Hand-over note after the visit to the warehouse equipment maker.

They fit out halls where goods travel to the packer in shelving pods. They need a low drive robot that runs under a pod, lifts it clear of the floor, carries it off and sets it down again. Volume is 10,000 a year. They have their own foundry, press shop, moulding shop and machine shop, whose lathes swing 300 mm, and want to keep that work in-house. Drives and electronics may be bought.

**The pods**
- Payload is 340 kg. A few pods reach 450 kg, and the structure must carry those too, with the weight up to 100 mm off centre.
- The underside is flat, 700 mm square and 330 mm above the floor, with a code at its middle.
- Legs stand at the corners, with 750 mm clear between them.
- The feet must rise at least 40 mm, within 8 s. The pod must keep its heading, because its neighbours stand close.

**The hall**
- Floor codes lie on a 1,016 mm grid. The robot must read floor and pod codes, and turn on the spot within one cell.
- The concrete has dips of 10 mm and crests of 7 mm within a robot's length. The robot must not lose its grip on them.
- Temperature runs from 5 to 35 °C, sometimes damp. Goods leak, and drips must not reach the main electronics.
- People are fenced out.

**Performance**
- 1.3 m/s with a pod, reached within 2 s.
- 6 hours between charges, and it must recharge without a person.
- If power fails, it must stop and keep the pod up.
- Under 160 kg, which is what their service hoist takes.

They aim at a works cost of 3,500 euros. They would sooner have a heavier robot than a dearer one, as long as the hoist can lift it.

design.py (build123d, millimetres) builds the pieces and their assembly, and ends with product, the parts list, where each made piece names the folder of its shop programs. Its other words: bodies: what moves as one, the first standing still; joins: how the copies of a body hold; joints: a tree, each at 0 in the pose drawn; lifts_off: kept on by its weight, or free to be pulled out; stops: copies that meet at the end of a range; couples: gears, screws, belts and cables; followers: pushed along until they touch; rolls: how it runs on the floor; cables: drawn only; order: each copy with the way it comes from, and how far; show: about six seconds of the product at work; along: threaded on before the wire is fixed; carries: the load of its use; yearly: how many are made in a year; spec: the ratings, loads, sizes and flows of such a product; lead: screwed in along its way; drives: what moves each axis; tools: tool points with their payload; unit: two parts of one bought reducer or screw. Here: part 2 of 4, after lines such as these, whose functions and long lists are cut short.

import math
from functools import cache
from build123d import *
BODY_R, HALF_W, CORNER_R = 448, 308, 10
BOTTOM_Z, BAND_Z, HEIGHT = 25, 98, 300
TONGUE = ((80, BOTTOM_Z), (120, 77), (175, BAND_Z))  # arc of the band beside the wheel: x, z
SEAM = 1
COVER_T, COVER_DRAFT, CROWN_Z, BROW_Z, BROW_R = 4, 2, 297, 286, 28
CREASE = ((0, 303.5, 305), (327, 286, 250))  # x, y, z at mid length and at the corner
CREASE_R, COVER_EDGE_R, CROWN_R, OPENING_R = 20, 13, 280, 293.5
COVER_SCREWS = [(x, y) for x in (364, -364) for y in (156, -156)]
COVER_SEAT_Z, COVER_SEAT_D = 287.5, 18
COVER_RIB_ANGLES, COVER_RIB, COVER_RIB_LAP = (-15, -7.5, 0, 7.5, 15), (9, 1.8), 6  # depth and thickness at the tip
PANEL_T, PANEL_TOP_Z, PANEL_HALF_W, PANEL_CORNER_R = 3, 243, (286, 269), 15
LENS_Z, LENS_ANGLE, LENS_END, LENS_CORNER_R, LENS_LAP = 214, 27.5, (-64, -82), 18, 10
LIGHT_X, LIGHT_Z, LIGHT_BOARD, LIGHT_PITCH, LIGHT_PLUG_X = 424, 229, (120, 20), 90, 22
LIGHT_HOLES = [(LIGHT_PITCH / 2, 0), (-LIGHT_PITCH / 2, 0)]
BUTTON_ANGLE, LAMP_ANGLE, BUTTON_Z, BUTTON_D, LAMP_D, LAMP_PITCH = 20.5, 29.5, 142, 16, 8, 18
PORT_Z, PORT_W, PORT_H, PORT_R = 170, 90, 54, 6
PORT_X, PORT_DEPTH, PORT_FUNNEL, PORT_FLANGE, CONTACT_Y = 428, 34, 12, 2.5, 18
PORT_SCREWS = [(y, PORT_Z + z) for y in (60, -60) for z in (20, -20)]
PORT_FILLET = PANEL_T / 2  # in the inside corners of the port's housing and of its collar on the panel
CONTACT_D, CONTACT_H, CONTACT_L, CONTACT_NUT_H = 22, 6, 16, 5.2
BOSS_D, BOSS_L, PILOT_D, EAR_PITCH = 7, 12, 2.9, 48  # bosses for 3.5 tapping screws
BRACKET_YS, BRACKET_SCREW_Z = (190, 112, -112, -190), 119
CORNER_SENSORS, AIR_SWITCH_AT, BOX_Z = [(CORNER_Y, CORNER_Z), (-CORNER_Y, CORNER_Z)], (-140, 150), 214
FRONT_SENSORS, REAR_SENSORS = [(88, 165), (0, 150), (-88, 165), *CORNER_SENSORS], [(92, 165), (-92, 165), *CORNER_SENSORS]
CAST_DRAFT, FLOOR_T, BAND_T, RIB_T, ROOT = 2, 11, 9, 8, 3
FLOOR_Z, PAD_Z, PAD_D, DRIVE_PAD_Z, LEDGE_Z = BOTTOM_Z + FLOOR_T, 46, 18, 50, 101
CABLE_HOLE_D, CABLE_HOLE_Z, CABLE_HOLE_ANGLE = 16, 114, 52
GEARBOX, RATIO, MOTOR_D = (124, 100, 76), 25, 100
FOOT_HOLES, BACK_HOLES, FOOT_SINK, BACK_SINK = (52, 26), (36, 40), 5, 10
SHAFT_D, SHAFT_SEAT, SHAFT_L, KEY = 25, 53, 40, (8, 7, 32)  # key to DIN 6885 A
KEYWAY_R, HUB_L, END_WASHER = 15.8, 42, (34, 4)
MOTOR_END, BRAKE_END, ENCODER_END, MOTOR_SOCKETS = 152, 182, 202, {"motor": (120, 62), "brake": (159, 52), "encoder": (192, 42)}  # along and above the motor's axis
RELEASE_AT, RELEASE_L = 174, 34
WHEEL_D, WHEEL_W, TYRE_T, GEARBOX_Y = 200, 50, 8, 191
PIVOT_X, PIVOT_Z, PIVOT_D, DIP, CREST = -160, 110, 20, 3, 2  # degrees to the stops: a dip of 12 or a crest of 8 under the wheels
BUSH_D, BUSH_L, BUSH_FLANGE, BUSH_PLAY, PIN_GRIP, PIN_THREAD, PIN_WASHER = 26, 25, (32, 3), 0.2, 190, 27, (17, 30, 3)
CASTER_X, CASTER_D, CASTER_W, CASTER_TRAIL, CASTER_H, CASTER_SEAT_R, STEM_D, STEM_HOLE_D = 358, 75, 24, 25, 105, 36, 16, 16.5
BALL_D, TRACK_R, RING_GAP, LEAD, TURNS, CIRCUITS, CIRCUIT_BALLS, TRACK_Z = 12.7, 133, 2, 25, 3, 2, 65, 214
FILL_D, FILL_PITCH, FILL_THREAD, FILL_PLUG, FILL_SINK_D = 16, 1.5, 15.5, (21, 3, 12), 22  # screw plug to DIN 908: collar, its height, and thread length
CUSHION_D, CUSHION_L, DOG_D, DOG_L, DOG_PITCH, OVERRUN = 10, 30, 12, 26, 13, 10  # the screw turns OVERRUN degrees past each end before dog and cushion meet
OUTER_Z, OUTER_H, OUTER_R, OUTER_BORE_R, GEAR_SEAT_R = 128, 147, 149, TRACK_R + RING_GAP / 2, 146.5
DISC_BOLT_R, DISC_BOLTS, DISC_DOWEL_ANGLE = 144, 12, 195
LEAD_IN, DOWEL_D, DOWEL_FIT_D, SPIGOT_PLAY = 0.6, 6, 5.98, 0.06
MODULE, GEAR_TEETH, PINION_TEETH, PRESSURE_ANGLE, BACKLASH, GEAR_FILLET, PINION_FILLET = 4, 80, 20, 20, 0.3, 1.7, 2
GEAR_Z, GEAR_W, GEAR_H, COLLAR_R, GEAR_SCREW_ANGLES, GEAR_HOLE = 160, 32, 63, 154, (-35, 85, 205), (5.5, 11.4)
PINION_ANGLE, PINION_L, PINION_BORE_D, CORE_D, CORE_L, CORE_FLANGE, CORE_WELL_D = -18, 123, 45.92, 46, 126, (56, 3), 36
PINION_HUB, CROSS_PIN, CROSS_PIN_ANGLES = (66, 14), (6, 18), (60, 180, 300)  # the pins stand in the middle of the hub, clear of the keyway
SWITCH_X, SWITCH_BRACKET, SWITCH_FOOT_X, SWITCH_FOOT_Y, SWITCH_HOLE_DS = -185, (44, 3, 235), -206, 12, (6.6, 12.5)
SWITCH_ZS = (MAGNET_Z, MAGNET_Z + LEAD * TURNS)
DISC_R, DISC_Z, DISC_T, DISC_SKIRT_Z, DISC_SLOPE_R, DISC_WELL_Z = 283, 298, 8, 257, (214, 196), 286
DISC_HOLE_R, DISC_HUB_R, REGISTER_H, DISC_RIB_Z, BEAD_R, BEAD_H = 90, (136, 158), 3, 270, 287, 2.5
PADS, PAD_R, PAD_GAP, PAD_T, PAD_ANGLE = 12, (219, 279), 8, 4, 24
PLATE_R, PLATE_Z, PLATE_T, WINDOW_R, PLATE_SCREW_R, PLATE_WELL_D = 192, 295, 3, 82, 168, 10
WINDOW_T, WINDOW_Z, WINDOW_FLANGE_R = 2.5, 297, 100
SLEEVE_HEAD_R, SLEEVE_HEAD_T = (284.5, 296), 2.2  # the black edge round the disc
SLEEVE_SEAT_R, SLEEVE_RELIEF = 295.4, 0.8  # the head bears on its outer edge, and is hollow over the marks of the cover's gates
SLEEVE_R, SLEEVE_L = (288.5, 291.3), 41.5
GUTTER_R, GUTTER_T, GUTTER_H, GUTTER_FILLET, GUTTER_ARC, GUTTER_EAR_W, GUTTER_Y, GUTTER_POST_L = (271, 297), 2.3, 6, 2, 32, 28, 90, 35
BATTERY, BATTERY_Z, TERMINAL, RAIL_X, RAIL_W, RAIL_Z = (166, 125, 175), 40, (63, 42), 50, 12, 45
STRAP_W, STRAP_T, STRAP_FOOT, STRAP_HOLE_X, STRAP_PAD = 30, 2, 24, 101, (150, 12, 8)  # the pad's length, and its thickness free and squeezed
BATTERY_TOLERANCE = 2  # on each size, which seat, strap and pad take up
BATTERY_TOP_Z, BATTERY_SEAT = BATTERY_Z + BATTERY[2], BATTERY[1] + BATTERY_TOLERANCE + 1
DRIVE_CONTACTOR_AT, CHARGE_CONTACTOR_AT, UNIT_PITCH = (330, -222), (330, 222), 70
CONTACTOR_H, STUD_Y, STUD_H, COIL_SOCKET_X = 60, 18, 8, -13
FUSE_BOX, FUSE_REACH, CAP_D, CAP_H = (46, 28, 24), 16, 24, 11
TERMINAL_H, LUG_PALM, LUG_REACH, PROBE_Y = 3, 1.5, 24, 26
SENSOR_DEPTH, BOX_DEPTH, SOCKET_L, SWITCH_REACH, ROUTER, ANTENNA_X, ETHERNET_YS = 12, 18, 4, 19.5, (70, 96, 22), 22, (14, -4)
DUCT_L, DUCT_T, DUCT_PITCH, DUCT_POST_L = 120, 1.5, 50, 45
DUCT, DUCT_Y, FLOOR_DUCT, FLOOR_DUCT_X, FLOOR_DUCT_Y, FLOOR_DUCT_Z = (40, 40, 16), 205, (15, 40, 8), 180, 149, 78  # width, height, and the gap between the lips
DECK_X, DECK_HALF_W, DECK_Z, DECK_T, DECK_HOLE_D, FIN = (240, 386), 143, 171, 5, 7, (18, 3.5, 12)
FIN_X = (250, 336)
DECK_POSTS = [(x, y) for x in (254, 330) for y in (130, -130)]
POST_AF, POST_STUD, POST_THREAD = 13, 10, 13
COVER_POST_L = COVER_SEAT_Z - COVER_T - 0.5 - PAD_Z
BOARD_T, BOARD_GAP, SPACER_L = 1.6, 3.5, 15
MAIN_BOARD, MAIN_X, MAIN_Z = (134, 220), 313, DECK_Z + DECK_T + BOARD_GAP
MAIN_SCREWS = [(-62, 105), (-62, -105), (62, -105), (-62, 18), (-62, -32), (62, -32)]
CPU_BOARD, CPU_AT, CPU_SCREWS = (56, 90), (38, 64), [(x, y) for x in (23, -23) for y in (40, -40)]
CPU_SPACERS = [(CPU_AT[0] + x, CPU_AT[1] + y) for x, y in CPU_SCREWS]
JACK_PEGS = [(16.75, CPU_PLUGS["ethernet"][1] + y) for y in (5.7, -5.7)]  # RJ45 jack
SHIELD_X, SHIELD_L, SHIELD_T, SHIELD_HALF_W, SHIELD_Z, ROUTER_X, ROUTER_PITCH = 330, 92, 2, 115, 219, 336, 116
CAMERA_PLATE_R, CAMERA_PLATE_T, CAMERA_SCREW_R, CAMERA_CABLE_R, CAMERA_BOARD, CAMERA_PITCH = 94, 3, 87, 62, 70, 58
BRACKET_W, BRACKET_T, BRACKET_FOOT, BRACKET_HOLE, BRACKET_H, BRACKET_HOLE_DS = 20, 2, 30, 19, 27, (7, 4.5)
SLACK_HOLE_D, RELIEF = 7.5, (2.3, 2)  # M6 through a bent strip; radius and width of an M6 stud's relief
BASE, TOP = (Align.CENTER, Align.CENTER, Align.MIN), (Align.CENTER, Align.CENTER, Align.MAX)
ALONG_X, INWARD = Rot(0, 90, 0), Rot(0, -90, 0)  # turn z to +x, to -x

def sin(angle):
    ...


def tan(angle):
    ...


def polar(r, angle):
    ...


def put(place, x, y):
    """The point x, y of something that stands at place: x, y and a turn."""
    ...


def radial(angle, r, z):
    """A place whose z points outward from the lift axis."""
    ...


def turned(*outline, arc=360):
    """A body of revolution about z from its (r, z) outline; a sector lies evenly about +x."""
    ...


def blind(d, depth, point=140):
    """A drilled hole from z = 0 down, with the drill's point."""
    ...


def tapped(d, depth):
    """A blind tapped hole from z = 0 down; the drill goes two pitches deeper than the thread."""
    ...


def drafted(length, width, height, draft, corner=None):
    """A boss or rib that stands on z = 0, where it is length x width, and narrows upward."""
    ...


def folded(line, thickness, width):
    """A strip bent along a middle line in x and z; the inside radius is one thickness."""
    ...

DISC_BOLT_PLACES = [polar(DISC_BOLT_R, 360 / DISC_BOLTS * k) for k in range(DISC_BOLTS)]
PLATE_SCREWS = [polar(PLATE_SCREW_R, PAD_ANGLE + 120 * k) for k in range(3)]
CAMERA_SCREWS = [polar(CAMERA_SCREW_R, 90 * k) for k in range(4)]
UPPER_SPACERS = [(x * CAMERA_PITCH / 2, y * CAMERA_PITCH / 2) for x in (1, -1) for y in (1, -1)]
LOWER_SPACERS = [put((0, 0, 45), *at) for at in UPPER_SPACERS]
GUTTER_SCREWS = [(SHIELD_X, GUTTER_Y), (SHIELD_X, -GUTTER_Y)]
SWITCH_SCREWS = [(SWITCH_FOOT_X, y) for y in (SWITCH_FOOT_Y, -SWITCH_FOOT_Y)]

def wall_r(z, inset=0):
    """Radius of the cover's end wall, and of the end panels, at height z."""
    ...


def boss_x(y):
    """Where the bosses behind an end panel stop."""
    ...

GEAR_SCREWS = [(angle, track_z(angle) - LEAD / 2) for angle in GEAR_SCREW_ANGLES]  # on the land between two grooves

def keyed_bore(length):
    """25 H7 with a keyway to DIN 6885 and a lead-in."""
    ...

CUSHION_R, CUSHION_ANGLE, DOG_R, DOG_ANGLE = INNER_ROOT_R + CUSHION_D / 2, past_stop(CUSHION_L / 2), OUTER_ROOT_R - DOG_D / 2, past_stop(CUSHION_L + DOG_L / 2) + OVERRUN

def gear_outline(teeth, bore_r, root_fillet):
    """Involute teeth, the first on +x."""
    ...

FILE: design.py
GEAR_TIP_R, PINION_TIP_R = MODULE * (GEAR_TEETH + 2) / 2, MODULE * (PINION_TEETH + 2) / 2


def make_ring_gear():
    with BuildPart(mode=Mode.PRIVATE) as collar:
        add(turned((GEAR_SEAT_R, GEAR_W), (COLLAR_R, GEAR_W), (COLLAR_R, GEAR_H), (GEAR_SEAT_R + 1, GEAR_H), (GEAR_SEAT_R, GEAR_H - 1)))
        with Locations(*[radial(angle, COLLAR_R, z - GEAR_Z) for angle, z in GEAR_SCREWS]):
            CounterSinkHole(GEAR_HOLE[0] / 2, GEAR_HOLE[1] / 2, 12, 90)
    with BuildPart() as gear:
        extrude(gear_outline(GEAR_TEETH, GEAR_SEAT_R, GEAR_FILLET), amount=GEAR_W, dir=(0, 0, 1))
        add(collar.part)
    return gear.part


def cross_holes(z):
    return [radial(angle, PINION_HUB[0] / 2 + 1, z) * blind(CROSS_PIN[0], PINION_HUB[0] / 2 - 5) for angle in CROSS_PIN_ANGLES]


def make_pinion():
    """Its teeth are as long as the stroke and the ring gear's width together, so the ring gear slides up along them. Under them a plain hub takes the cross pins."""
    (hub_d, hub_l), holes = PINION_HUB, cross_holes(PINION_HUB[1] / 2)
    with BuildPart() as pinion:
        add(washer(PINION_BORE_D, hub_d, hub_l))
        add(holes, mode=Mode.SUBTRACT)
        extrude(Pos(0, 0, hub_l) * gear_outline(PINION_TEETH, PINION_BORE_D / 2, PINION_FILLET), amount=PINION_L - hub_l, dir=(0, 0, 1))
    return pinion.part


CORE_OUTLINE = [(CORE_D / 2 - 1, CORE_L), (CORE_D / 2, CORE_L - 2), (CORE_D / 2, CORE_FLANGE[1]), (CORE_FLANGE[0] / 2, CORE_FLANGE[1]), (CORE_FLANGE[0] / 2, 0)]
CROSS_PIN_Z = CORE_FLANGE[1] + PINION_HUB[1] / 2


def make_pinion_core():
    """Steel takes the key and the end screw's clamp, and backs the teeth over their whole length. The nylon is pressed on over a knurl;
    three spring pins hold it against turning and climbing when warmth and moisture have eased that fit."""
    holes = cross_holes(CROSS_PIN_Z)
    with BuildPart() as core:
        add(turned((0, 0), (0, HUB_L), (CORE_WELL_D / 2, HUB_L), (CORE_WELL_D / 2, CORE_L), *CORE_OUTLINE))
        add([keyed_bore(HUB_L), *holes], mode=Mode.SUBTRACT)
    return core.part


SWITCH_BRACKET_LINE = [(SWITCH_FOOT_X - 12 - SWITCH_X, SWITCH_BRACKET[1] / 2), (-SWITCH_BRACKET[1] / 2, SWITCH_BRACKET[1] / 2), (-SWITCH_BRACKET[1] / 2, SWITCH_BRACKET[2] - PAD_Z)]


def make_switch_bracket():
    with BuildPart() as bracket:
        add(folded(SWITCH_BRACKET_LINE, SWITCH_BRACKET[1], SWITCH_BRACKET[0]))
        with Locations(*[(x - SWITCH_X, y) for x, y in SWITCH_SCREWS]):
            Cylinder(SWITCH_HOLE_DS[0] / 2, 10, mode=Mode.SUBTRACT)
        with Locations(*[Pos(0, 0, z - PAD_Z) * ALONG_X for z in SWITCH_ZS]):
            Cylinder(SWITCH_HOLE_DS[1] / 2, 10, mode=Mode.SUBTRACT)
    return bracket.part


# Disc

def pad_outline(grow=0):
    """One sector, about +x."""
    with BuildSketch() as pad:
        Circle(PAD_R[1] + grow)
        Circle(PAD_R[0] - grow, mode=Mode.SUBTRACT)
        apex = (PAD_GAP / 2 - grow) / sin(180 / PADS)
        Polygon((apex, 0), (2 * DISC_R, -(2 * DISC_R - apex) * tan(180 / PADS)), (2 * DISC_R, (2 * DISC_R - apex) * tan(180 / PADS)), align=None, mode=Mode.INTERSECT)
        fillet(pad.vertices().filter_by(lambda v: abs(v.Y) > 1), 3 + grow)
    return pad.sketch


DISC_SEAT_Z = OUTER_Z + OUTER_H
DISC_HOLES = [(5.5, DISC_BOLT_PLACES), (DOWEL_D + 0.1, [polar(DISC_BOLT_R, DISC_DOWEL_ANGLE)]), (4, PLATE_SCREWS)]


def disc_casting(stock):
    """At its height in the lowered robot. The dies part at the lower edge of the skirt, whose bead takes the sleeve up."""
    rim, well = DISC_Z - 2 - DISC_T, DISC_WELL_Z - DISC_T
    lip = DISC_SEAT_Z - REGISTER_H
    seat = [(OUTER_R - stock, lip), (OUTER_R - 1.2 * stock, DISC_SEAT_Z - stock), (DISC_HUB_R[0] + 0.2, DISC_SEAT_Z - stock)] if stock else [(OUTER_R, lip), (OUTER_R, DISC_SEAT_Z)]
    with BuildPart() as disc:
        with BuildSketch(Plane.XZ) as section:
            Polygon((DISC_HOLE_R, well), (DISC_HUB_R[0] - 2, well), (DISC_HUB_R[0], DISC_SEAT_Z), *seat[::-1], (DISC_HUB_R[1], lip), (DISC_HUB_R[1] + 2, well), (DISC_SLOPE_R[1] + 3, well),
                    (DISC_SLOPE_R[0] + 3, rim), (DISC_R - DISC_T - 1, rim), (DISC_R - DISC_T + 1, DISC_SKIRT_Z), (BEAD_R, DISC_SKIRT_Z), (BEAD_R - 0.2, DISC_SKIRT_Z + BEAD_H),
                    (DISC_R, DISC_SKIRT_Z + BEAD_H), (DISC_R - 1.4, DISC_Z), (DISC_SLOPE_R[0], DISC_Z), (DISC_SLOPE_R[1], DISC_WELL_Z), (DISC_HOLE_R + 0.5, DISC_WELL_Z), align=None)
            fillet(section.vertices().filter_by(lambda v: v.X > DISC_HOLE_R + 1 and v.Y > well - 1), 2)
        revolve(axis=Axis.Z)
        with BuildPart(mode=Mode.PRIVATE) as rib:
            with BuildSketch(Plane.YZ.offset(DISC_HUB_R[1] - 2)):
                Polygon((-RIB_T / 2 + 1, DISC_RIB_Z), (RIB_T / 2 - 1, DISC_RIB_Z), (RIB_T / 2, rim + 1), (-RIB_T / 2, rim + 1), align=None)
            extrude(amount=DISC_R - DISC_T / 2 - DISC_HUB_R[1] + 2)
            add(turned((0, well + 1), (DISC_SLOPE_R[1] + 2, well + 1), (DISC_SLOPE_R[0] + 2, rim + 2), (0, rim + 2)), mode=Mode.SUBTRACT)
        with PolarLocations(0, PADS, PAD_ANGLE + 180 / PADS):
            add(rib.part)
        with BuildPart(mode=Mode.PRIVATE) as pocket:
            extrude(Pos(0, 0, HEIGHT - PAD_T) * pad_outline(0.5), amount=PAD_T, taper=-8)
        with PolarLocations(0, PADS, PAD_ANGLE):
            add(pocket.part, mode=Mode.SUBTRACT)
    return disc.part


def make_disc():
    with BuildPart() as disc:
        add(disc_casting(0))
        with BuildSketch(Plane.XY.offset(DISC_WELL_Z)):
            for d, places in DISC_HOLES:
                with Locations(*places):
                    Circle(d / 2)
        extrude(amount=-20, mode=Mode.SUBTRACT)
    return disc.part


def make_rim_pad():
    with BuildPart() as pad:
        extrude(pad_outline(), amount=PAD_T)
    return pad.part


def make_sleeve():
    """It hangs by its head in the cover's opening. Half way up, the disc's bead meets the head and draws it out, so that no slot opens under the disc."""
    (inside, outside), (lip, head), lean = SLEEVE_R, SLEEVE_HEAD_R, SLEEVE_L * tan(0.6)
    with BuildPart() as sleeve:
        with BuildSketch(Plane.XZ):
            Polygon((lip, 0), (inside, 0), (inside + lean, -SLEEVE_L), (outside - lean, -SLEEVE_L), (outside, SLEEVE_RELIEF), (SLEEVE_SEAT_R - 0.5, SLEEVE_RELIEF), (SLEEVE_SEAT_R, 0),
                    (head, 0), (head - 0.5, SLEEVE_HEAD_T), (lip - 0.05, SLEEVE_HEAD_T), align=None)
        revolve(axis=Axis.Z)
    return sleeve.part


def make_gutter():
    """It lies under skirt and sleeve where they pass over the main board, and leads what drips from them out at its open ends, beside the deck."""
    (inside, outside), t, lean = GUTTER_R, GUTTER_T, 0.2
    with BuildPart() as gutter:
        with BuildSketch():
            for x, y in GUTTER_SCREWS:
                SlotCenterPoint(polar(outside, math.degrees(math.atan2(y, x))), (x, y), GUTTER_EAR_W)
            Circle(outside - t / 2, mode=Mode.SUBTRACT)
            with Locations(*GUTTER_SCREWS):
                Circle(2.4, mode=Mode.SUBTRACT)
        extrude(amount=t)
        with BuildSketch(Plane.XZ.rotated((0, 0, -GUTTER_ARC))) as section:
            Polygon((inside, 0), (inside + t / 2, -t), (outside - t / 2, -t), (outside, 0), (outside - lean, GUTTER_H), (outside - t + lean, GUTTER_H), (outside - t, 0),
                    (inside + t, 0), (inside + t - lean, GUTTER_H), (inside + lean, GUTTER_H), align=None)
            fillet(section.vertices().group_by(Axis.Y)[1].sort_by(Axis.X)[1:3], GUTTER_FILLET)
            fillet(section.vertices().group_by(Axis.Y)[0], 2 * GUTTER_FILLET)
        revolve(axis=Axis.Z, revolution_arc=2 * GUTTER_ARC)
        fillet(gutter.edges().filter_by(GeomType.CIRCLE).filter_by(lambda e: e.radius > inside and abs(e.center().Z - t) < 0.01), GUTTER_FILLET)
    return gutter.part


PLATE_H = PLATE_Z - DISC_WELL_Z


def plate_skin():
    """The inner plate as seen from above, filled."""
    with BuildPart() as skin:
        with BuildSketch(Plane.XZ) as section:
            Polygon((WINDOW_R, WINDOW_T), (WINDOW_R + 2, WINDOW_T), (WINDOW_R + 2, 0), (PLATE_R, 0), (PLATE_R - 1, PLATE_H), (WINDOW_R + 2, PLATE_H), align=None)
            fillet(section.vertices().group_by(Axis.Y)[-1], 4)
        revolve(axis=Axis.Z)
        with Locations(*[(x, y, PLATE_T) for x, y in PLATE_SCREWS]):
            Cone(PLATE_WELL_D / 2 - 0.3, PLATE_WELL_D / 2, PLATE_H, align=BASE, mode=Mode.SUBTRACT)
    return skin.part


def plate_room():
    """The underside: an inner lip just clear of the bonded window, and a ring round its flange."""
    ceiling = PLATE_H - PLATE_T
    with BuildPart() as room:
        add(turned((0, 0), (PLATE_R - PLATE_T, 0), (PLATE_R - PLATE_T - 1, ceiling), (WINDOW_R + PLATE_T + 2, ceiling), (WINDOW_R + PLATE_T, WINDOW_T + 0.3), (0, WINDOW_T + 0.3)))
        with Locations(*[Pos(x, y, ceiling) * Rot(180, 0, 0) for x, y in PLATE_SCREWS]):
            add(drafted(PLATE_WELL_D + 5, PLATE_WELL_D + 5, ceiling, 3), mode=Mode.SUBTRACT)
        add(turned((WINDOW_FLANGE_R + 0.4, 0.5), (WINDOW_FLANGE_R + 1.7, 0.5), (WINDOW_FLANGE_R + 1.9, ceiling), (WINDOW_FLANGE_R + 0.2, ceiling)), mode=Mode.SUBTRACT)
    return room.part


def make_inner_plate():
    with BuildPart() as plate:
        add(plate_skin())
        add(plate_room(), mode=Mode.SUBTRACT)
        with Locations(*PLATE_SCREWS):
            Cylinder(2.4, PLATE_T, align=BASE, mode=Mode.SUBTRACT)
    return plate.part


def window_dome(inset):
    r, top, foot = WINDOW_R - 0.5 - inset / 3, WINDOW_Z - DISC_WELL_Z - inset, WINDOW_T - inset
    ball = (r * r + (top - foot) ** 2) / (2 * (top - foot))
    with BuildPart() as dome:
        with BuildSketch(Plane.XZ):
            with BuildLine():
                RadiusArc((r, foot), (0, top), -ball)
                Polyline((0, top), (0, -1), (r, -1), (r, foot))
            make_face()
        revolve(axis=Axis.Z)
    return dome.part


def make_camera_window():
    """Tinted polycarbonate that passes the camera's red light."""
    with BuildPart() as window:
        Cone(WINDOW_FLANGE_R, WINDOW_FLANGE_R - 0.06, WINDOW_T, align=BASE)
        add(window_dome(0))
        split(bisect_by=Plane.XY)
        add(window_dome(WINDOW_T), mode=Mode.SUBTRACT)
    return window.part


# Cover

def crown(inset):
    """End walls, brows and top of the cover: one body of revolution."""
    with BuildPart() as body:
        with BuildSketch(Plane.XZ) as section:
            Polygon((0, 0), (wall_r(0, inset), 0), (wall_r(BROW_Z - inset, inset), BROW_Z - inset), (CROWN_R, CROWN_Z + 1 - inset), (0, CROWN_Z + 1 - inset), align=None)
            fillet(section.vertices().filter_by(lambda v: v.X > HALF_W and v.Y > BAND_Z), BROW_R - inset)
        revolve(axis=Axis.Z)
    return body.part


def flanks(inset):
    """Straight at the band; above it they lean in toward the corners, and break at a crease into a facet at 45 degrees."""
    (_, mid_y, mid_z), (corner_x, corner_y, corner_z) = CREASE
    with BuildPart() as body:
        for x in [k * (BODY_R + 12) / 2 for k in range(-2, 3)]:
            bow = (x / corner_x) ** 2
            y, z = mid_y + (corner_y - mid_y) * bow - inset, mid_z + (corner_z - mid_z) * bow - inset * tan(22.5)
            band, top = HALF_W - SEAM - inset, HEIGHT + 60
            half = [(band + (band - y) * (BAND_Z + 10) / (z - BAND_Z), -10), (y, z), (y - (top - z), top)]
            with BuildSketch(Plane.YZ.offset(x)) as section:
                Polygon(*half, *[(-y, z) for y, z in reversed(half)], align=None)
                fillet(section.vertices().filter_by(lambda v: BAND_Z < v.Y < top - 1), CREASE_R - inset)
        loft()
    return body.part


@cache
def cover_body(inset):
    with BuildPart() as body:
        add(crown(inset))
        add(flanks(inset), mode=Mode.INTERSECT)
        lofted = body.faces().filter_by(GeomType.BSPLINE).edges()
        revolved = body.faces().filter_by(lambda f: f.geom_type in (GeomType.CONE, GeomType.TORUS)).edges()
        fillet([edge for edge in lofted if edge in revolved], COVER_EDGE_R - inset)
    return body.part


def panel_edge(z):
    """Half the width of an end panel at height z."""
    return PANEL_HALF_W[0] + (PANEL_HALF_W[1] - PANEL_HALF_W[0]) * (z - BAND_Z) / (PANEL_TOP_Z - BAND_Z)


def cover_ribs():
    """They hang behind the end panels and take a push on their upper edges; the slanted backs lead the cover on."""
    (depth, thickness), tip, rise = COVER_RIB, wall_r(PANEL_TOP_Z, PANEL_T + 1), 60
    with BuildPart() as rib:
        for z, grow in ((0, 0), (rise, 1)):
            with BuildSketch(Plane.XY.offset(PANEL_TOP_Z - COVER_RIB_LAP + z)), Locations((tip - depth / 2, 0)):
                Rectangle(depth + 12 * grow, thickness + 1.2 * grow)
        loft()
    return [Rot(0, 0, end + angle) * rib.part for end in (0, 180) for angle in COVER_RIB_ANGLES]


def cover_openings():
    """What the cover leaves free: the band, the end panels, the disc and the screws."""
    ((x0, z0), (x1, z1), (x2, z2)), ribs = TONGUE, cover_ribs()
    with BuildPart() as band:
        with BuildSketch(Plane.XZ):
            with BuildLine():
                ThreePointArc((x0 - SEAM, z0 + SEAM / 2), (x1 - SEAM, z1 + SEAM / 2), (x2, z2 + SEAM))
                Polyline((x2, z2 + SEAM), (2 * BODY_R, z2 + SEAM), (2 * BODY_R, -20), (0, -20), (0, z0 + SEAM / 2), (x0 - SEAM, z0 + SEAM / 2))
            make_face()
            mirror(about=Plane.YZ)
        extrude(amount=2 * HALF_W, both=True)
    with BuildPart() as ends:
        with BuildSketch(Plane.YZ) as window:
            low, high = BAND_Z - 10, PANEL_TOP_Z + SEAM
            Polygon(*[(side * (panel_edge(z) + SEAM), z) for side, z in ((-1, low), (1, low), (1, high), (-1, high))], align=None)
            fillet(window.vertices().group_by(Axis.Y)[-1], PANEL_CORNER_R + SEAM)
        extrude(amount=2 * BODY_R, both=True)
        add(ribs, mode=Mode.SUBTRACT)
    well = turned((0, CROWN_Z - 8), (OPENING_R + 0.4, CROWN_Z - 8), (OPENING_R - 0.1, HEIGHT), (0, HEIGHT))
    hole = turned((0, COVER_SEAT_Z - 10), (4.3, COVER_SEAT_Z - 10), (4, COVER_SEAT_Z + 1), (0, COVER_SEAT_Z + 1))
    return [band.part, ends.part, well, *[Pos(at) * hole for at in COVER_SCREWS]]


def cover_skin():
    """The outside, with flat seats for the screws."""
    with BuildPart() as skin:
        add(cover_body(0))
        with Locations(*[(x, y, COVER_SEAT_Z) for x, y in COVER_SCREWS]):
            Cone(COVER_SEAT_D / 2, COVER_SEAT_D / 2 + 4, 6, align=BASE, mode=Mode.SUBTRACT)
    return skin.part


def cover_room():
    """The inside, less the ribs and the pads that rest on the posts."""
    ribs = cover_ribs()
    with BuildPart() as room:
        add(cover_body(COVER_T))
        add(ribs, mode=Mode.SUBTRACT)
        with Locations(*[(x, y, PAD_Z + COVER_POST_L) for x, y in COVER_SCREWS]):
            Cone(COVER_SEAT_D / 2 + 1, COVER_SEAT_D / 2 + 6, 6, align=BASE, mode=Mode.SUBTRACT)
    return room.part


def make_cover():
    with BuildPart() as cover:
        add(cover_skin())
        add(cover_room(), mode=Mode.SUBTRACT)
        add(cover_openings(), mode=Mode.SUBTRACT)
    return cover.part


def stud_outline(length):
    """An M6 stud below z = 0, with its chamfer and relief."""
    return [(RELIEF[0], -length), (3, 3 - RELIEF[0] - length), (3, -RELIEF[1]), (RELIEF[0], -RELIEF[1]), (RELIEF[0], 0)]


def make_cover_post():
    """Hexagon bar with an M6 stud below and an M6 hole above."""
    with BuildPart() as post:
        with BuildSketch():
            RegularPolygon(POST_AF / 2, 6, major_radius=False)
        extrude(amount=COVER_POST_L)
        add(turned((0, -POST_STUD), *stud_outline(POST_STUD), (0, 0)))
        with Locations((0, 0, COVER_POST_L)):
            add(tapped(6, POST_THREAD), mode=Mode.SUBTRACT)
    return post.part


# End panels, lights and charging port

def ear_screws(y, z):
    return [(y, z + EAR_PITCH / 2), (y, z - EAR_PITCH / 2)]


BOX_SCREWS = [(EAR_PITCH / 2, BOX_Z), (-EAR_PITCH / 2, BOX_Z)]
BRACKET_SCREWS = [(y, BRACKET_SCREW_Z) for y in BRACKET_YS]
FRONT_SCREWS = BRACKET_SCREWS + [at for unit in (*FRONT_SENSORS, AIR_SWITCH_AT) for at in ear_screws(*unit)] + BOX_SCREWS
REAR_SCREWS = BRACKET_SCREWS + [at for unit in (*REAR_SENSORS, AIR_SWITCH_AT) for at in ear_screws(*unit)]
LAMP_YS = (-LAMP_PITCH, 0, LAMP_PITCH)


def wall_point(y, z):
    return Vector(math.sqrt(wall_r(z) ** 2 - y * y), y, z)


def wall_sector(inset, low, high, arc=90):
    """All that lies inside the end wall, less inset, between two heights."""
    return turned((HALF_W, low), (wall_r(low, inset), low), (wall_r(high, inset), high), (HALF_W, high), arc=arc)


def side_plane(low, high, inward):
    """The plane through two points of the wall that holds the level direction inward; it faces the panel's middle."""
    normal = (high - low).cross(Vector(*polar(1, inward))).normalized()
    return Plane(low, z_dir=normal * (-1 if normal.Y > 0 else 1))


def lens_end(gap):
    """The slanted inner end of the left light."""
    low, high = [Vector(*put((0, 0, LENS_ANGLE), math.sqrt(wall_r(z) ** 2 - y * y), y), z) for y, z in zip(LENS_END, (LENS_Z, PANEL_TOP_Z))]
    return side_plane(low, high, LENS_ANGLE + 4).offset(-gap)


def lens_notch(gap):
    """The left light's room in the panel. Its slanted end runs into the sill with a round."""
    sill, rise = LENS_Z + gap, 10 * tan(3)
    with BuildPart() as notch:
        add(turned((wall_r(LENS_Z, 10), sill - rise), (wall_r(LENS_Z, -10), sill + rise), (BODY_R + 10, HEIGHT), (BODY_R - 30, HEIGHT), arc=100))
        split(bisect_by=lens_end(gap), keep=Keep.BOTTOM)
        fillet(notch.edges().filter_by_position(Axis.Z, 0, LENS_Z + 2).sort_by(Axis.Y)[0], LENS_CORNER_R - gap)
    return notch.part


def panel_side():
    return side_plane(wall_point(PANEL_HALF_W[0], BAND_Z), wall_point(PANEL_HALF_W[1], PANEL_TOP_Z), LENS_ANGLE - 4)


def screw_boss(length):
    """Along +z from its free end into the wall."""
    return turned((0, 0), (BOSS_D / 2, 0), (BOSS_D / 2 + length * tan(1), length), (0, length))


def pilot_hole(depth):
    return turned((0, 0), (PILOT_D / 2 + 0.05, 0), (PILOT_D / 2 - 0.05, depth), (0, depth))


def panel_moulding(bosses):
    """A wall with its two upper corners left to the lights, and screw bosses (x, y, z) behind it."""
    low, bevel, notch = BAND_Z + SEAM / 2, 0.08, lens_notch(0)
    with BuildPart() as panel:
        add(turned((wall_r(low), low), (wall_r(PANEL_TOP_Z), PANEL_TOP_Z), (wall_r(PANEL_TOP_Z - bevel, PANEL_T), PANEL_TOP_Z - bevel), (wall_r(low + bevel, PANEL_T), low + bevel), arc=90))
        split(bisect_by=panel_side())
        add(notch, mode=Mode.SUBTRACT)
        split(bisect_by=Plane.ZX)
        mirror(about=Plane.XZ)
        with BuildPart(mode=Mode.PRIVATE) as studs:
            add([Pos(at) * ALONG_X * screw_boss(2 * BOSS_L) for at in bosses])
            add(wall_sector(PANEL_T / 2, BAND_Z, HEIGHT), mode=Mode.INTERSECT)
        add(studs.part)
        add([Pos(x, y, z) * ALONG_X * pilot_hole(math.sqrt(wall_r(z, PANEL_T) ** 2 - y * y) - x + 0.3) for x, y, z in bosses], mode=Mode.SUBTRACT)
    return panel.part


PANEL_HOLES = [(BUTTON_D + 0.2, BUTTON_ANGLE, 0)] + [(LAMP_D, LAMP_ANGLE, y) for y in LAMP_YS]  # diameter, angle, offset


def panel_holes():
    return [radial(angle, wall_r(BUTTON_Z), BUTTON_Z) * Pos(0, y) * Cylinder(d / 2, 12, mode=Mode.PRIVATE) for d, angle, y in PANEL_HOLES]


def front_moulding():
    return panel_moulding([(boss_x(y), y, z) for y, z in FRONT_SCREWS])


def port_funnel(grow):
    """The opening for the charger, widening outward."""
    with BuildPart() as funnel:
        with BuildSketch(Plane.YZ.offset(PORT_X)), Locations((0, PORT_Z)):
            RectangleRounded(PORT_W + 2 * grow - 2, PORT_H + 2 * grow - 2, PORT_R + grow)
        extrude(amount=20, taper=-3 if not grow else 1)
    return funnel.part


def rear_moulding():
    with BuildPart(mode=Mode.PRIVATE) as collar:
        with BuildSketch(Plane.YZ.offset(PORT_X)), Locations((0, PORT_Z)):
            RectangleRounded(PORT_W + 3, PORT_H + 3, PORT_R + 2.5)
        extrude(amount=20, taper=-3)
        add(wall_sector(PANEL_T / 2, BAND_Z, HEIGHT), mode=Mode.INTERSECT)
    with BuildPart() as panel:
        add(panel_moulding([(boss_x(y), y, z) for y, z in REAR_SCREWS] + [(PORT_X, y, z) for y, z in PORT_SCREWS]))
        add(collar.part)
        fillet(panel.edges(Select.NEW), PORT_FILLET)
        add(port_funnel(0), mode=Mode.SUBTRACT)
    return panel.part


def make_front_window_panel():
    """Dark polycarbonate, which lets the obstacle sensors' infrared through."""
    holes = panel_holes()
    with BuildPart() as panel:
        add(front_moulding())
        add(holes, mode=Mode.SUBTRACT)
    return panel.part


def make_rear_window_panel():
    holes = panel_holes()
    with BuildPart() as panel:
        add(rear_moulding())
        add(holes, mode=Mode.SUBTRACT)
    return panel.part


LENS_BACK = 2 * PANEL_T - 0.4


def lens_back():
    """(r, z) up the back of a lens: the lap that is bonded to the panel, then the lit wall."""
    return [(wall_r(z, inset), z) for z, inset in ((LENS_Z - LENS_LAP, LENS_BACK), (LENS_Z + 2, LENS_BACK), (LENS_Z + 6, PANEL_T), (PANEL_TOP_Z + 0.1, PANEL_T))]


def make_left_lens():
    """About its own middle, on +x."""
    foot, sill, own = LENS_Z - LENS_LAP + 0.06, LENS_Z + 0.3, Rot(0, 0, -LENS_ANGLE)
    notch = own * lens_notch(0.3)
    with BuildPart(mode=Mode.PRIVATE) as room, Locations(Pos(), Pos(0, 0, -2 * LENS_LAP) * Rot(0, 0, 3.2)):  # the lap ends short of the round
        add(notch)
    with BuildPart() as lens:
        add(turned(*lens_back(), (wall_r(PANEL_TOP_Z - 0.1), PANEL_TOP_Z - 0.1), (wall_r(sill + 0.2), sill + 0.2), (wall_r(sill, PANEL_T), sill), (wall_r(foot, PANEL_T), foot), arc=30))
        add(room.part, mode=Mode.INTERSECT)
        split(bisect_by=Plane(own * panel_side().location))
        # the corner follows the cover's opening
        r = PANEL_CORNER_R + 4
        edge = put((0, 0, -LENS_ANGLE), *tuple(wall_point(panel_edge(PANEL_TOP_Z - r), PANEL_TOP_Z - r))[:2])[1]
        for x, inset in ((LIGHT_X, 0), (BODY_R, 1)):
            with BuildSketch(Plane.YZ.offset(x)), Locations((edge - r + 0.3, PANEL_TOP_Z - r + 0.8)):
                Rectangle(2 * r, 2 * r, align=Align.MIN)
                Circle(r - inset, mode=Mode.SUBTRACT)
        loft(mode=Mode.SUBTRACT)
        with Locations(*[Pos(LIGHT_X, y, LIGHT_Z) * ALONG_X for y in (LIGHT_PITCH / 2, -LIGHT_PITCH / 2)]):
            add(screw_boss(BOSS_L + 3))
            add(pilot_hole(BOSS_L + 1), mode=Mode.SUBTRACT)
    return lens.part


def make_right_lens():
    with BuildPart() as lens:
        add(mirror(make_left_lens(), Plane.XZ, mode=Mode.PRIVATE))
    return lens.part


def port_room():
    with BuildPart() as room:
        with BuildSketch():
            RectangleRounded(PORT_H - 2, PORT_W - 2, PORT_R + 4)
        extrude(amount=PORT_DEPTH - PANEL_T, taper=PORT_FUNNEL)
        fillet(room.edges().group_by(Axis.Z)[-1], PORT_FILLET)
    return room.part


def port_holes():
    """For the screws in the flange and the contacts in the floor."""
    screws = [Pos(z - PORT_Z, y) * turned((0, 0), (2.15, 0), (2.1, PORT_FLANGE), (0, PORT_FLANGE)) for y, z in PORT_SCREWS]
    return screws + [Pos(0, y, PORT_DEPTH) * turned((0, -PANEL_T), (3.2, -PANEL_T), (3.15, 0), (0, 0)) for y in (CONTACT_Y, -CONTACT_Y)]


def make_port_housing():
    """A funnel along +z that leads the charger's plug to the contacts."""
    room, holes = port_room(), port_holes()
    with BuildPart() as port:
        add(drafted(PORT_H + 12, 2 * PORT_SCREWS[0][0] + 14, PORT_FLANGE, 1.5, 6))
        add(drafted(PORT_H + 4, PORT_W + 4, PORT_DEPTH, PORT_FUNNEL, PORT_R + 7))
        fillet(port.edges().group_by(Axis.Z)[-1], PORT_FILLET + PANEL_T)
        fillet(port.faces().filter_by(Plane.XY).sort_by(Axis.Z)[1].inner_wires()[0].edges(), PORT_FILLET)
        add([room, *holes], mode=Mode.SUBTRACT)
    return port.part


CONTACT_OUTLINE = [*stud_outline(CONTACT_L), (CONTACT_D / 2, 0), (CONTACT_D / 2, CONTACT_H - 1), (CONTACT_D / 2 - 1, CONTACT_H)]


def make_charge_contact():
    return turned((0, -CONTACT_L), *CONTACT_OUTLINE, (0, CONTACT_H))

BRACKET_LINE = [(-BRACKET_FOOT, BRACKET_T / 2), (-BRACKET_T / 2, BRACKET_T / 2), (-BRACKET_T / 2, BRACKET_H)]


def make_panel_bracket():
    with BuildPart() as bracket:
        add(folded(BRACKET_LINE, BRACKET_T, BRACKET_W))
        with Locations((-BRACKET_HOLE, 0)):
            Cylinder(BRACKET_HOLE_DS[0] / 2, 10, mode=Mode.SUBTRACT)
        with Locations(Pos(0, 0, BRACKET_SCREW_Z - LEDGE_Z) * ALONG_X):
            Cylinder(BRACKET_HOLE_DS[1] / 2, 10, mode=Mode.SUBTRACT)
    return bracket.part


# Battery straps, board deck, shield and camera plate

def hat_line(inside, height, foot, thickness):
    """Middle line of a strip bent over something 2 x inside wide and height high, with a foot on each side."""
    half = [(inside + thickness + foot, thickness / 2), (inside + thickness / 2, thickness / 2), (inside + thickness / 2, height + thickness / 2)]
    return [(-x, z) for x, z in half] + half[::-1]


STRAP_LINE = hat_line((BATTERY[0] + BATTERY_TOLERANCE + 1) / 2, BATTERY_TOP_Z + STRAP_PAD[2] - PAD_Z, STRAP_FOOT, STRAP_T)
SHIELD_LINE = hat_line(SHIELD_HALF_W - SHIELD_T, SHIELD_Z - SHIELD_T - DECK_Z - DECK_T, DECK_HALF_W - SHIELD_HALF_W - 2, SHIELD_T)


def make_battery_strap():
    with BuildPart() as strap:
        add(folded(STRAP_LINE, STRAP_T, STRAP_W))
        with Locations((STRAP_HOLE_X, 0), (-STRAP_HOLE_X, 0)):
            Cylinder(SLACK_HOLE_D / 2, 10, mode=Mode.SUBTRACT)
    return strap.part


def make_strap_pad():
    with BuildPart() as pad:
        with BuildSketch():
            RectangleRounded(STRAP_PAD[0], STRAP_W - 2, 3)
        extrude(amount=STRAP_PAD[1])
    return pad.part


SHIELD_VENTS = [(x, y) for x in (-96, -84, -72, 72, 84, 96) for y in (-22, 22)]
CLINCH_NUTS = [(ROUTER_X, ROUTER_PITCH / 2), (ROUTER_X, -ROUTER_PITCH / 2), *GUTTER_SCREWS]
VENT, CLINCH_D, CLINCH_HOLES = (32, 5), 5.4, [(y, SHIELD_X - x) for x, y in CLINCH_NUTS]


def make_board_shield():
    """It spans along its x; the router and the gutter stand on it."""
    with BuildPart() as shield:
        add(folded(SHIELD_LINE, SHIELD_T, SHIELD_L))
        with Locations((DECK_POSTS[0][1], 0), (-DECK_POSTS[0][1], 0)):
            Cylinder(SLACK_HOLE_D / 2, 10, mode=Mode.SUBTRACT)
        with BuildSketch():
            with Locations(*CLINCH_HOLES):
                Circle(CLINCH_D / 2)
            with Locations(*SHIELD_VENTS):
                SlotOverall(*VENT, rotation=90)
        extrude(amount=SHIELD_Z, mode=Mode.SUBTRACT)
    return shield.part


DECK_BOSSES = [(MAIN_X + x, y) for x, y in MAIN_SCREWS + CPU_SPACERS]


def deck_casting():
    """The transistors' heat sink: a plate with fins below."""
    middle, length = sum(DECK_X) / 2, DECK_X[1] - DECK_X[0]
    fins = [FIN[2] * (k + 0.5) for k in range(-8, 8)]
    with BuildPart() as deck:
        with Locations((middle, 0)):
            add(drafted(length, 2 * DECK_HALF_W, DECK_T, 1.5, 10))
        with Locations(*[Pos(sum(FIN_X) / 2, y) * Rot(180, 0, 0) for y in fins]):
            add(drafted(FIN_X[1] - FIN_X[0], FIN[1], FIN[0], 2.5))
        with Locations(*[(x, y, DECK_T) for x, y in DECK_BOSSES]):
            add(drafted(7.5, 7.5, BOARD_GAP, 5))
    return deck.part


def make_board_deck():
    with BuildPart() as deck:
        add(deck_casting())
        with Locations(*[(x, y, DECK_T) for x, y in DECK_POSTS]):
            Hole(DECK_HOLE_D / 2, DECK_T)
        with Locations(*[(x, y, DECK_T + BOARD_GAP) for x, y in DECK_BOSSES]):
            Hole(1.5, DECK_T + BOARD_GAP)
    return deck.part


CAMERA_CABLE_HOLES, CAMERA_CABLE_D, CAMERA_SCREW_HOLE_D = [polar(CAMERA_CABLE_R, angle) for angle in (CABLE_HOLE_ANGLE - 7, CABLE_HOLE_ANGLE + 173)], 20, 4.5


def make_camera_plate():
    with BuildPart() as plate:
        with BuildSketch():
            Circle(CAMERA_PLATE_R)
            for d, places in ((CAMERA_SCREW_HOLE_D, CAMERA_SCREWS), (3, UPPER_SPACERS + LOWER_SPACERS), (CAMERA_CABLE_D, CAMERA_CABLE_HOLES)):
                with Locations(*places):
                    Circle(d / 2, mode=Mode.SUBTRACT)
        extrude(amount=CAMERA_PLATE_T)
    return plate.part


# Circuit boards, bare

def bare_board(size, holes, hole_d=3.2):
    with BuildPart() as board:
        with BuildSketch():
            Rectangle(*size)
            with Locations(*holes):
                Circle(hole_d / 2, mode=Mode.SUBTRACT)
        extrude(amount=BOARD_T)
    return board.part


def make_main_board():
    return bare_board(MAIN_BOARD, MAIN_SCREWS + CPU_SPACERS)


def make_processor_board():
    return bare_board(CPU_BOARD, CPU_SCREWS + JACK_PEGS)


def make_image_board():
    return bare_board((CAMERA_BOARD, CAMERA_BOARD), UPPER_SPACERS)


def make_camera_board():
    return bare_board((CAMERA_BOARD, CAMERA_BOARD), UPPER_SPACERS)


def make_light_board():
    return bare_board(LIGHT_BOARD, LIGHT_HOLES, 4)


# Standard parts

@cache
def cap_screw(d, length):
    """ISO 4762"""
    head, key = {3: (5.5, 2.5), 4: (7, 3), 5: (8.5, 4), 6: (10, 5), 8: (13, 6)}[d]
    with BuildPart() as screw:
        add(turned((0, -length), (0.4 * d, -length), (d / 2, -length + 0.1 * d), (d / 2, 0), (head / 2, 0), (head / 2, 0.9 * d), (head / 2 - 0.1 * d, d), (0, d)))
        with BuildSketch(Plane.XY.offset(d)):
            RegularPolygon(key / 2, 6, major_radius=False)
        extrude(amount=-0.55 * d, mode=Mode.SUBTRACT)
    return screw.part


def socketed(outline, top, key, depth):
    with BuildPart() as screw:
        add(turned(*outline))
        with BuildSketch(Plane.XY.offset(top)):
            RegularPolygon(key / 2, 6, major_radius=False)
        extrude(amount=-depth, mode=Mode.SUBTRACT)
    return screw.part


def button_screw(length):
    """ISO 7380 M6"""
    return socketed([(0, -length), (2.4, -length), (3, 0.6 - length), (3, 0), (5.25, 0), (5.25, 0.5), (4.75, 1.3), (3.7, 2.5), (2.4, 3.3), (0, 3.3)], 3.3, 4, 2.1)


def make_gear_screw():
    """ISO 10642 M5x16"""
    return socketed([(0, -16), (2, -16), (2.5, -15.5), (2.5, -3.1), (5.6, 0), (0, 0)], 0, 3, 2)


def make_filling_plug():
    """DIN 908 M16x1.5; its end is the floor of the trough."""
    (collar, height, length), r = FILL_PLUG, FILL_D / 2
    return socketed([(0, -length), (r - 1, -length), (r, 1 - length), (r, 0), (collar / 2, 0), (collar / 2, height), (0, height)], height, 8, 7.5)


def make_stop_cushion():
    """Round cord, bent into the inner ring's groove."""
    arc = math.degrees(CUSHION_L / TRACK_R)
    with BuildPart() as cushion:
        with BuildSketch(Plane.XZ.rotated((0, 0, -arc / 2))), Locations((CUSHION_R, 0)):
            Circle(CUSHION_D / 2)
        revolve(axis=Axis.Z, revolution_arc=arc)
    return Pos(-CUSHION_R, 0) * cushion.part


def make_tapping_screw():
    """3.5 x 9.5, pan head"""
    with BuildPart() as screw:
        add(turned((0, -9.5), (0.35, -9.5), (1.75, -6.7), (1.75, 0), (3.3, 0), (3.3, 1.7), (2.25, 2.9), (0, 2.9)))
        with Locations((0, 0, 2.9)), PolarLocations(0, 2, 0, 180):
            Box(3.6, 0.8, 1.5, align=TOP, mode=Mode.SUBTRACT)
    return screw.part


@cache
def dowel(d, length):
    """ISO 2338, or hardened to ISO 8734"""
    r, lead = d / 2, d / 10
    return turned((0, 0), (r - lead, 0), (r, lead), (r, length - lead), (r - lead, length), (0, length))


def washer(bore, outside, thickness):
    return turned((bore / 2, 0), (outside / 2, 0), (outside / 2, thickness), (bore / 2, thickness))


def nut(d, across, height, collar=0):
    with BuildPart() as body:
        with BuildSketch():
            RegularPolygon(across / 2, 6, major_radius=False)
        extrude(amount=height)
        add(turned((0, 0), (across / 2, 0), (across * 0.6, 0.12 * height), (across * 0.6, 0.88 * height), (across / 2, height), (0, height)), mode=Mode.INTERSECT)
        if collar:
            add(turned((0, height), (0.47 * across, height), (0.4 * across, height + collar), (0, height + collar)))
        Hole(d / 2)
    return body.part


def make_clinch_nut():
    """Self-clinching, M4"""
    return turned((2, -0.9), (CLINCH_D / 2, -0.9), (CLINCH_D / 2, 0), (3.95, 0), (3.95, 2), (2, 2))


def spacer(d, across, length, stud):
    """Hexagon spacer with a stud below and a thread above."""
    with BuildPart() as body:
        with BuildSketch():
            RegularPolygon(across / 2, 6, major_radius=False)
        extrude(amount=length)
        Cylinder(d / 2, stud, align=TOP)
        with Locations((0, 0, length)):
            Hole(d / 2, stud + 2)
    return body.part


def make_key():
    """DIN 6885 A; it lies along z, with its back at x = 0."""
    with BuildPart() as key:
        with BuildSketch(Plane.YZ):
            SlotOverall(KEY[2], KEY[0] - 0.03, rotation=90)
        extrude(amount=KEY[1])
    return key.part


def make_pivot_screw():
    """Its shoulder is 20 e8. The nut draws the washer against the shoulder, so the rocker stays free."""
    r, end, relief = PIVOT_D / 2 - 0.025, PIN_GRIP + PIN_THREAD, PIN_GRIP + 2.5
    outline = [(0, -14), (13, -14), (14, -13), (14, 0), (r, 0), (r, PIN_GRIP - 0.5), (r - 0.5, PIN_GRIP), (6.5, PIN_GRIP), (6.5, relief), (8, relief), (8, end - 1), (7, end), (0, end)]
    return socketed([(r, -z) for r, z in outline], 14, 10, 8)


def make_pivot_bush():
    """ISO 2795, flanged"""
    r, outside, (flange_d, flange) = PIVOT_D / 2 + 0.01, BUSH_D / 2 + 0.015, BUSH_FLANGE
    return turned((r, flange - BUSH_L), (outside - 0.5, flange - BUSH_L), (outside, flange + 1 - BUSH_L), (outside, 0), (flange_d / 2, 0), (flange_d / 2, flange), (r, flange))


def make_cross_pin():
    """ISO 8752, as squeezed in its hole"""
    (d, length), bore = CROSS_PIN, 1.8
    with BuildPart() as pin:
        add(turned((bore, 0), (d / 2 - 0.4, 0), (d / 2 + 0.02, 1.2), (d / 2 + 0.02, length), (bore, length)))
        Box(d, 0.5, length, align=(Align.MIN, Align.CENTER, Align.MIN), mode=Mode.SUBTRACT)
    return pin.part


def make_ball():
    with BuildPart() as ball:
        Sphere(BALL_D / 2)
    return ball.part


# Gearmotor: one bought unit

NOSE_Z, BEARING_ZS, KEY_Z, KEY_BACK = 50, (-34, 29), SHAFT_SEAT + SHAFT_L / 2, SHAFT_D / 2 - 4


def make_gearbox_case():
    length, height, width = GEARBOX
    with BuildPart() as case:
        with BuildSketch():
            RectangleRounded(length, height, 2)
        extrude(amount=width / 2, both=True)
        add(turned((0, 0), (35, 0), (35, NOSE_Z - 2), (33, NOSE_Z), (0, NOSE_Z)))
        # gear room, bearing seats and the seal's bore
        add(turned((0, -35), (22, -35), (22, -34), (26, -34), (26, -19), (41, -19), (41, 24), (22, 24), (22, 29), (26, 29), (26, 44), (21, 44), (21, NOSE_Z), (0, NOSE_Z)), mode=Mode.SUBTRACT)
        with Locations(ALONG_X):
            Cylinder(15, length, align=BASE, mode=Mode.SUBTRACT)
        with Locations(*[Pos(0, y * height / 2) * Rot(-90 * y, 0, 0) for y in (1, -1)]), GridLocations(2 * FOOT_HOLES[0], 2 * FOOT_HOLES[1], 2, 2):
            CounterBoreHole(4.5, 7, FOOT_SINK)
        with Locations((0, 0, width / 2)), GridLocations(2 * BACK_HOLES[0], 2 * BACK_HOLES[1], 2, 2):
            CounterBoreHole(4.5, 7, BACK_SINK)
        faces = [Pos(x * FOOT_HOLES[0], y * height / 2) * Rot(-90 * y, 0, 0) for x in (1, -1) for y in (1, -1)] + [Pos(0, y * BACK_HOLES[1], -width / 2) * Rot(180, 0, 0) for y in (1, -1)]
        with Locations(*faces):
            Hole(DOWEL_D / 2 + 0.05, 9)
        with Locations(*[Pos(x * DUCT_PITCH / 2, y * height / 2, DUCT_Y - GEARBOX_Y) * Rot(-90 * y, 0, 0) for x in (1, -1) for y in (1, -1)]):
            Hole(3, POST_STUD + 2)  # M6 for attachments
    return case.part


def make_output_shaft():
    """With its crown wheel, whose teeth aren't drawn."""
    r, end = SHAFT_D / 2, SHAFT_SEAT + SHAFT_L
    with BuildPart() as shaft:
        add(turned((0, -34), (r, -34), (r, -19), (16, -19), (16, -17), (39, -17), (39, -11), (24, -7), (16, -7), (16, 29), (r, 29), (r, 44), (15, 44), (15, SHAFT_SEAT),
                   (r - 0.01, SHAFT_SEAT), (r - 0.01, end - 1), (r - 1, end), (0, end)))
        with BuildSketch(Plane.YZ.offset(KEY_BACK)), Locations((0, KEY_Z)):
            SlotOverall(KEY[2] + 0.1, KEY[0], rotation=90)
        extrude(amount=KEY[1], mode=Mode.SUBTRACT)
        with Locations((0, 0, end)):
            Hole(4, 20)
    return shaft.part


def make_output_bearing():
    """6205"""
    return turned((12.5, 0), (16.8, 0), (16.8, 1), (22, 1), (22, 0), (26, 0), (26, 15), (22, 15), (22, 14), (16.8, 14), (16.8, 15), (12.5, 15))


def make_shaft_seal():
    """30 x 42 x 5"""
    return turned((15.05, 0), (17, 0), (17, 3), (19, 3), (19, 0), (21, 0), (21, 5), (15.05, 5))


def motor_socket(name, d):
    along, above = MOTOR_SOCKETS[name]
    return Pos(above, 0, along) * INWARD * turned((0, 0), (d / 2, 0), (d / 2, 15), (0, 15))


def make_motor_stator():
    """Along z from the gearbox's middle, with the power socket on +x."""
    start, r = GEARBOX[0] / 2, MOTOR_D / 2
    with BuildPart() as motor:
        add(turned((7.1, start), (r, start), (r, start + 10), (r - 2, start + 10), (r - 2, MOTOR_END - 10), (r, MOTOR_END - 10), (r, MOTOR_END), (7.1, MOTOR_END),
                   (7.1, MOTOR_END - 8), (31, MOTOR_END - 8), (31, start + 8), (7.1, start + 8)))
        with Locations(Pos(r - 4, 0, MOTOR_SOCKETS["motor"][0]) * ALONG_X):
            Box(28, 28, 6, align=BASE)
        add(motor_socket("motor", 20))
    return motor.part


def make_motor_rotor():
    """With the bevel pinion on its nose."""
    start = GEARBOX[0] / 2
    return turned((0, 25), (6.3, 25), (10, 39), (7, 39), (7, start + 12), (30.3, start + 12), (30.3, MOTOR_END - 12), (7, MOTOR_END - 12), (7, MOTOR_END + 14), (30, MOTOR_END + 14),
                  (30, MOTOR_END + 17), (4, MOTOR_END + 17), (4, BRAKE_END + 8), (20, BRAKE_END + 8), (20, BRAKE_END + 9), (0, BRAKE_END + 9))


def make_motor_brake():
    with BuildPart() as brake:
        add(turned((7.2, MOTOR_END), (42, MOTOR_END), (42, BRAKE_END - 2), (40, BRAKE_END), (4.2, BRAKE_END), (4.2, MOTOR_END + 17.2), (32, MOTOR_END + 17.2), (32, MOTOR_END + 13.8), (7.2, MOTOR_END + 13.8)))
        add(motor_socket("brake", 10))
        # The hand release, for pushing a dead robot or winding its disc down: a stirrup that latches when pulled. It is drawn as one with the brake
        with Locations((0, 0, RELEASE_AT)):
            add(turned((43, -4), (46, -4), (46, 4), (43, 4), arc=195))
            with Locations(Pos(44, 0) * ALONG_X):
                add(turned((0, 0), (3, 0), (3, RELEASE_L - 12), (5.5, RELEASE_L - 10), (5.5, RELEASE_L - 1), (4.5, RELEASE_L), (0, RELEASE_L)))
            with Locations((0, 44), (0, -44)):
                Cylinder(3, 7, rotation=(90, 0, 0))
    return brake.part


def make_motor_encoder():
    with BuildPart() as encoder:
        add(turned((24, BRAKE_END), (30, BRAKE_END), (30, ENCODER_END - 2), (28, ENCODER_END), (0, ENCODER_END), (0, ENCODER_END - 8), (24, ENCODER_END - 8)))
        add(motor_socket("encoder", 12))
    return encoder.part


# Twin-wheel swivel caster: one bought unit

CASTER_STEM_L, CASTER_WHEEL_Y = 50, 7


def make_caster_stem():
    return turned((0, -18), (9, -18), (9, -8), (31, -8), (31, -2), (29, 0), (STEM_D / 2, 0), (STEM_D / 2, CASTER_STEM_L - 1), (STEM_D / 2 - 1, CASTER_STEM_L), (0, CASTER_STEM_L))


def make_caster_fork():
    axle = (-CASTER_TRAIL, CASTER_D / 2 - CASTER_H)
    with BuildPart() as fork:
        add(turned((0, -22), (27, -22), (31, -18), (31, -8.05), (9.05, -8.05), (9.05, -18.05), (0, -18.05)))
        with BuildSketch(Plane.XZ):
            Polygon((-26, -21), (axle[0] - 12, axle[1]), (axle[0] + 10, axle[1] - 6), (24, -21), align=None)
            with Locations(axle):
                Circle(12.5)
        extrude(amount=CASTER_WHEEL_Y - 0.2, both=True)
        reach = CASTER_WHEEL_Y + CASTER_W - 3.8
        with Locations(Pos(axle[0], 0, axle[1]) * Rot(90, 0, 0)):
            add(turned((0, -reach - 3), (9, -reach - 3), (9, -reach), (6, -reach), (6, reach), (9, reach), (9, reach + 3), (0, reach + 3)))
    return fork.part


def make_caster_wheel():
    r = CASTER_D / 2
    with BuildPart() as wheel:
        add(turned((6.05, 0), (r, 0), (r, CASTER_W), (r - 9, CASTER_W), (r - 11, CASTER_W - 4), (6.05, CASTER_W - 4)))
        fillet(wheel.edges().filter_by(GeomType.CIRCLE).group_by(SortBy.RADIUS)[-1], 3)
    return wheel.part


# Bought electrics


def make_battery():
    with BuildPart() as battery:
        with BuildSketch():
            RectangleRounded(*BATTERY[:2], 5)
        extrude(amount=BATTERY[2])
        chamfer(battery.edges().group_by(Axis.Z)[-1], 1.5)
        with Locations((TERMINAL[0], TERMINAL[1], BATTERY[2]), (-TERMINAL[0], TERMINAL[1], BATTERY[2])):
            Cylinder(8, TERMINAL_H, align=BASE)
            with Locations((0, 0, TERMINAL_H)):
                Hole(2.5, 12)
    return battery.part


def cable_lug(bore):
    with BuildPart() as lug:
        with BuildSketch():
            SlotCenterPoint((3, 0), (6, 0), 12)
            Circle(bore / 2, mode=Mode.SUBTRACT)
        extrude(amount=LUG_PALM)
        with Locations(Pos(10, 0, 3.5) * ALONG_X):
            Cylinder(3.5, LUG_REACH - 10, align=BASE)
    return lug.part


def make_terminal_cap():
    """It is pushed onto the terminal screw's head, and has an outlet on two sides."""
    r, grip, under = CAP_D / 2, 4.1, 3.5
    with BuildPart() as cap:
        add(turned((r - 1.5, -under), (r, -under), (r, CAP_H - 3), (r - 2, CAP_H - 1), (0, CAP_H - 1), (0, CAP_H - 3), (r - 3, CAP_H - 3), (r - 1.5, CAP_H - 4.5)))
        with Locations((0, 0, -under)):
            Box(CAP_D, 13, CAP_H - 2, align=BASE, mode=Mode.SUBTRACT)
        add(turned((grip, 1), (grip + 1.5, 1), (grip + 1.5, CAP_H - 3), (0, CAP_H - 3), (0, 5), (grip, 5)))
    return cap.part


def make_fuse_holder():
    """Its tab lies under the terminal screw; the fuses pull out under the lid."""
    with BuildPart() as holder:
        with BuildSketch():
            SlotCenterPoint((FUSE_REACH / 2, 0), (FUSE_REACH, 0), 12)
            Circle(2.65, mode=Mode.SUBTRACT)
        extrude(amount=LUG_PALM)
        with BuildSketch(Plane.XY.offset(-2)), Locations((FUSE_REACH, 0)):
            RectangleRounded(*FUSE_BOX[:2], 3, align=(Align.MIN, Align.CENTER))
        extrude(amount=FUSE_BOX[2])
        chamfer(holder.edges().group_by(Axis.Z)[-1], 2)
    return holder.part


def make_contactor():
    """A case on a flange, with two terminals and the coil's socket on top."""
    with BuildPart() as contactor:
        with BuildSketch():
            RectangleRounded(24, UNIT_PITCH + 16, 5)
            with Locations((0, UNIT_PITCH / 2), (0, -UNIT_PITCH / 2)):
                Circle(3.5, mode=Mode.SUBTRACT)
        extrude(amount=2.5)
        with BuildSketch():
            RectangleRounded(40, 54, 6)
        extrude(amount=CONTACTOR_H)
        chamfer(contactor.edges().group_by(Axis.Z)[-1], 2)
        with Locations((0, STUD_Y, CONTACTOR_H), (0, -STUD_Y, CONTACTOR_H)):
            Cylinder(6, STUD_H, align=BASE)
        with Locations((COIL_SOCKET_X, 0, CONTACTOR_H)):
            Box(9, 14, STUD_H, align=BASE)
    return contactor.part


def eared_unit(width, height, depth):
    """A case behind two ears; +z looks at the panel, and its socket is on the back."""
    with BuildPart() as unit:
        with BuildSketch():
            SlotCenterToCenter(EAR_PITCH, 11)
            with Locations((EAR_PITCH / 2, 0), (-EAR_PITCH / 2, 0)):
                Circle(2.1, mode=Mode.SUBTRACT)
        extrude(amount=-2)
        with BuildSketch():
            RectangleRounded(height, width, 4)
        extrude(amount=-depth)
        with Locations((0, 0, -depth)):
            Box(12, 10, SOCKET_L, align=TOP)
    return unit.part


def make_obstacle_sensor():
    with BuildPart() as sensor:
        add(eared_unit(22, 36, SENSOR_DEPTH))
        with Locations((9, 0), (-9, 0)):
            Cylinder(6, 8, align=BASE)  # sender and receiver
    return sensor.part
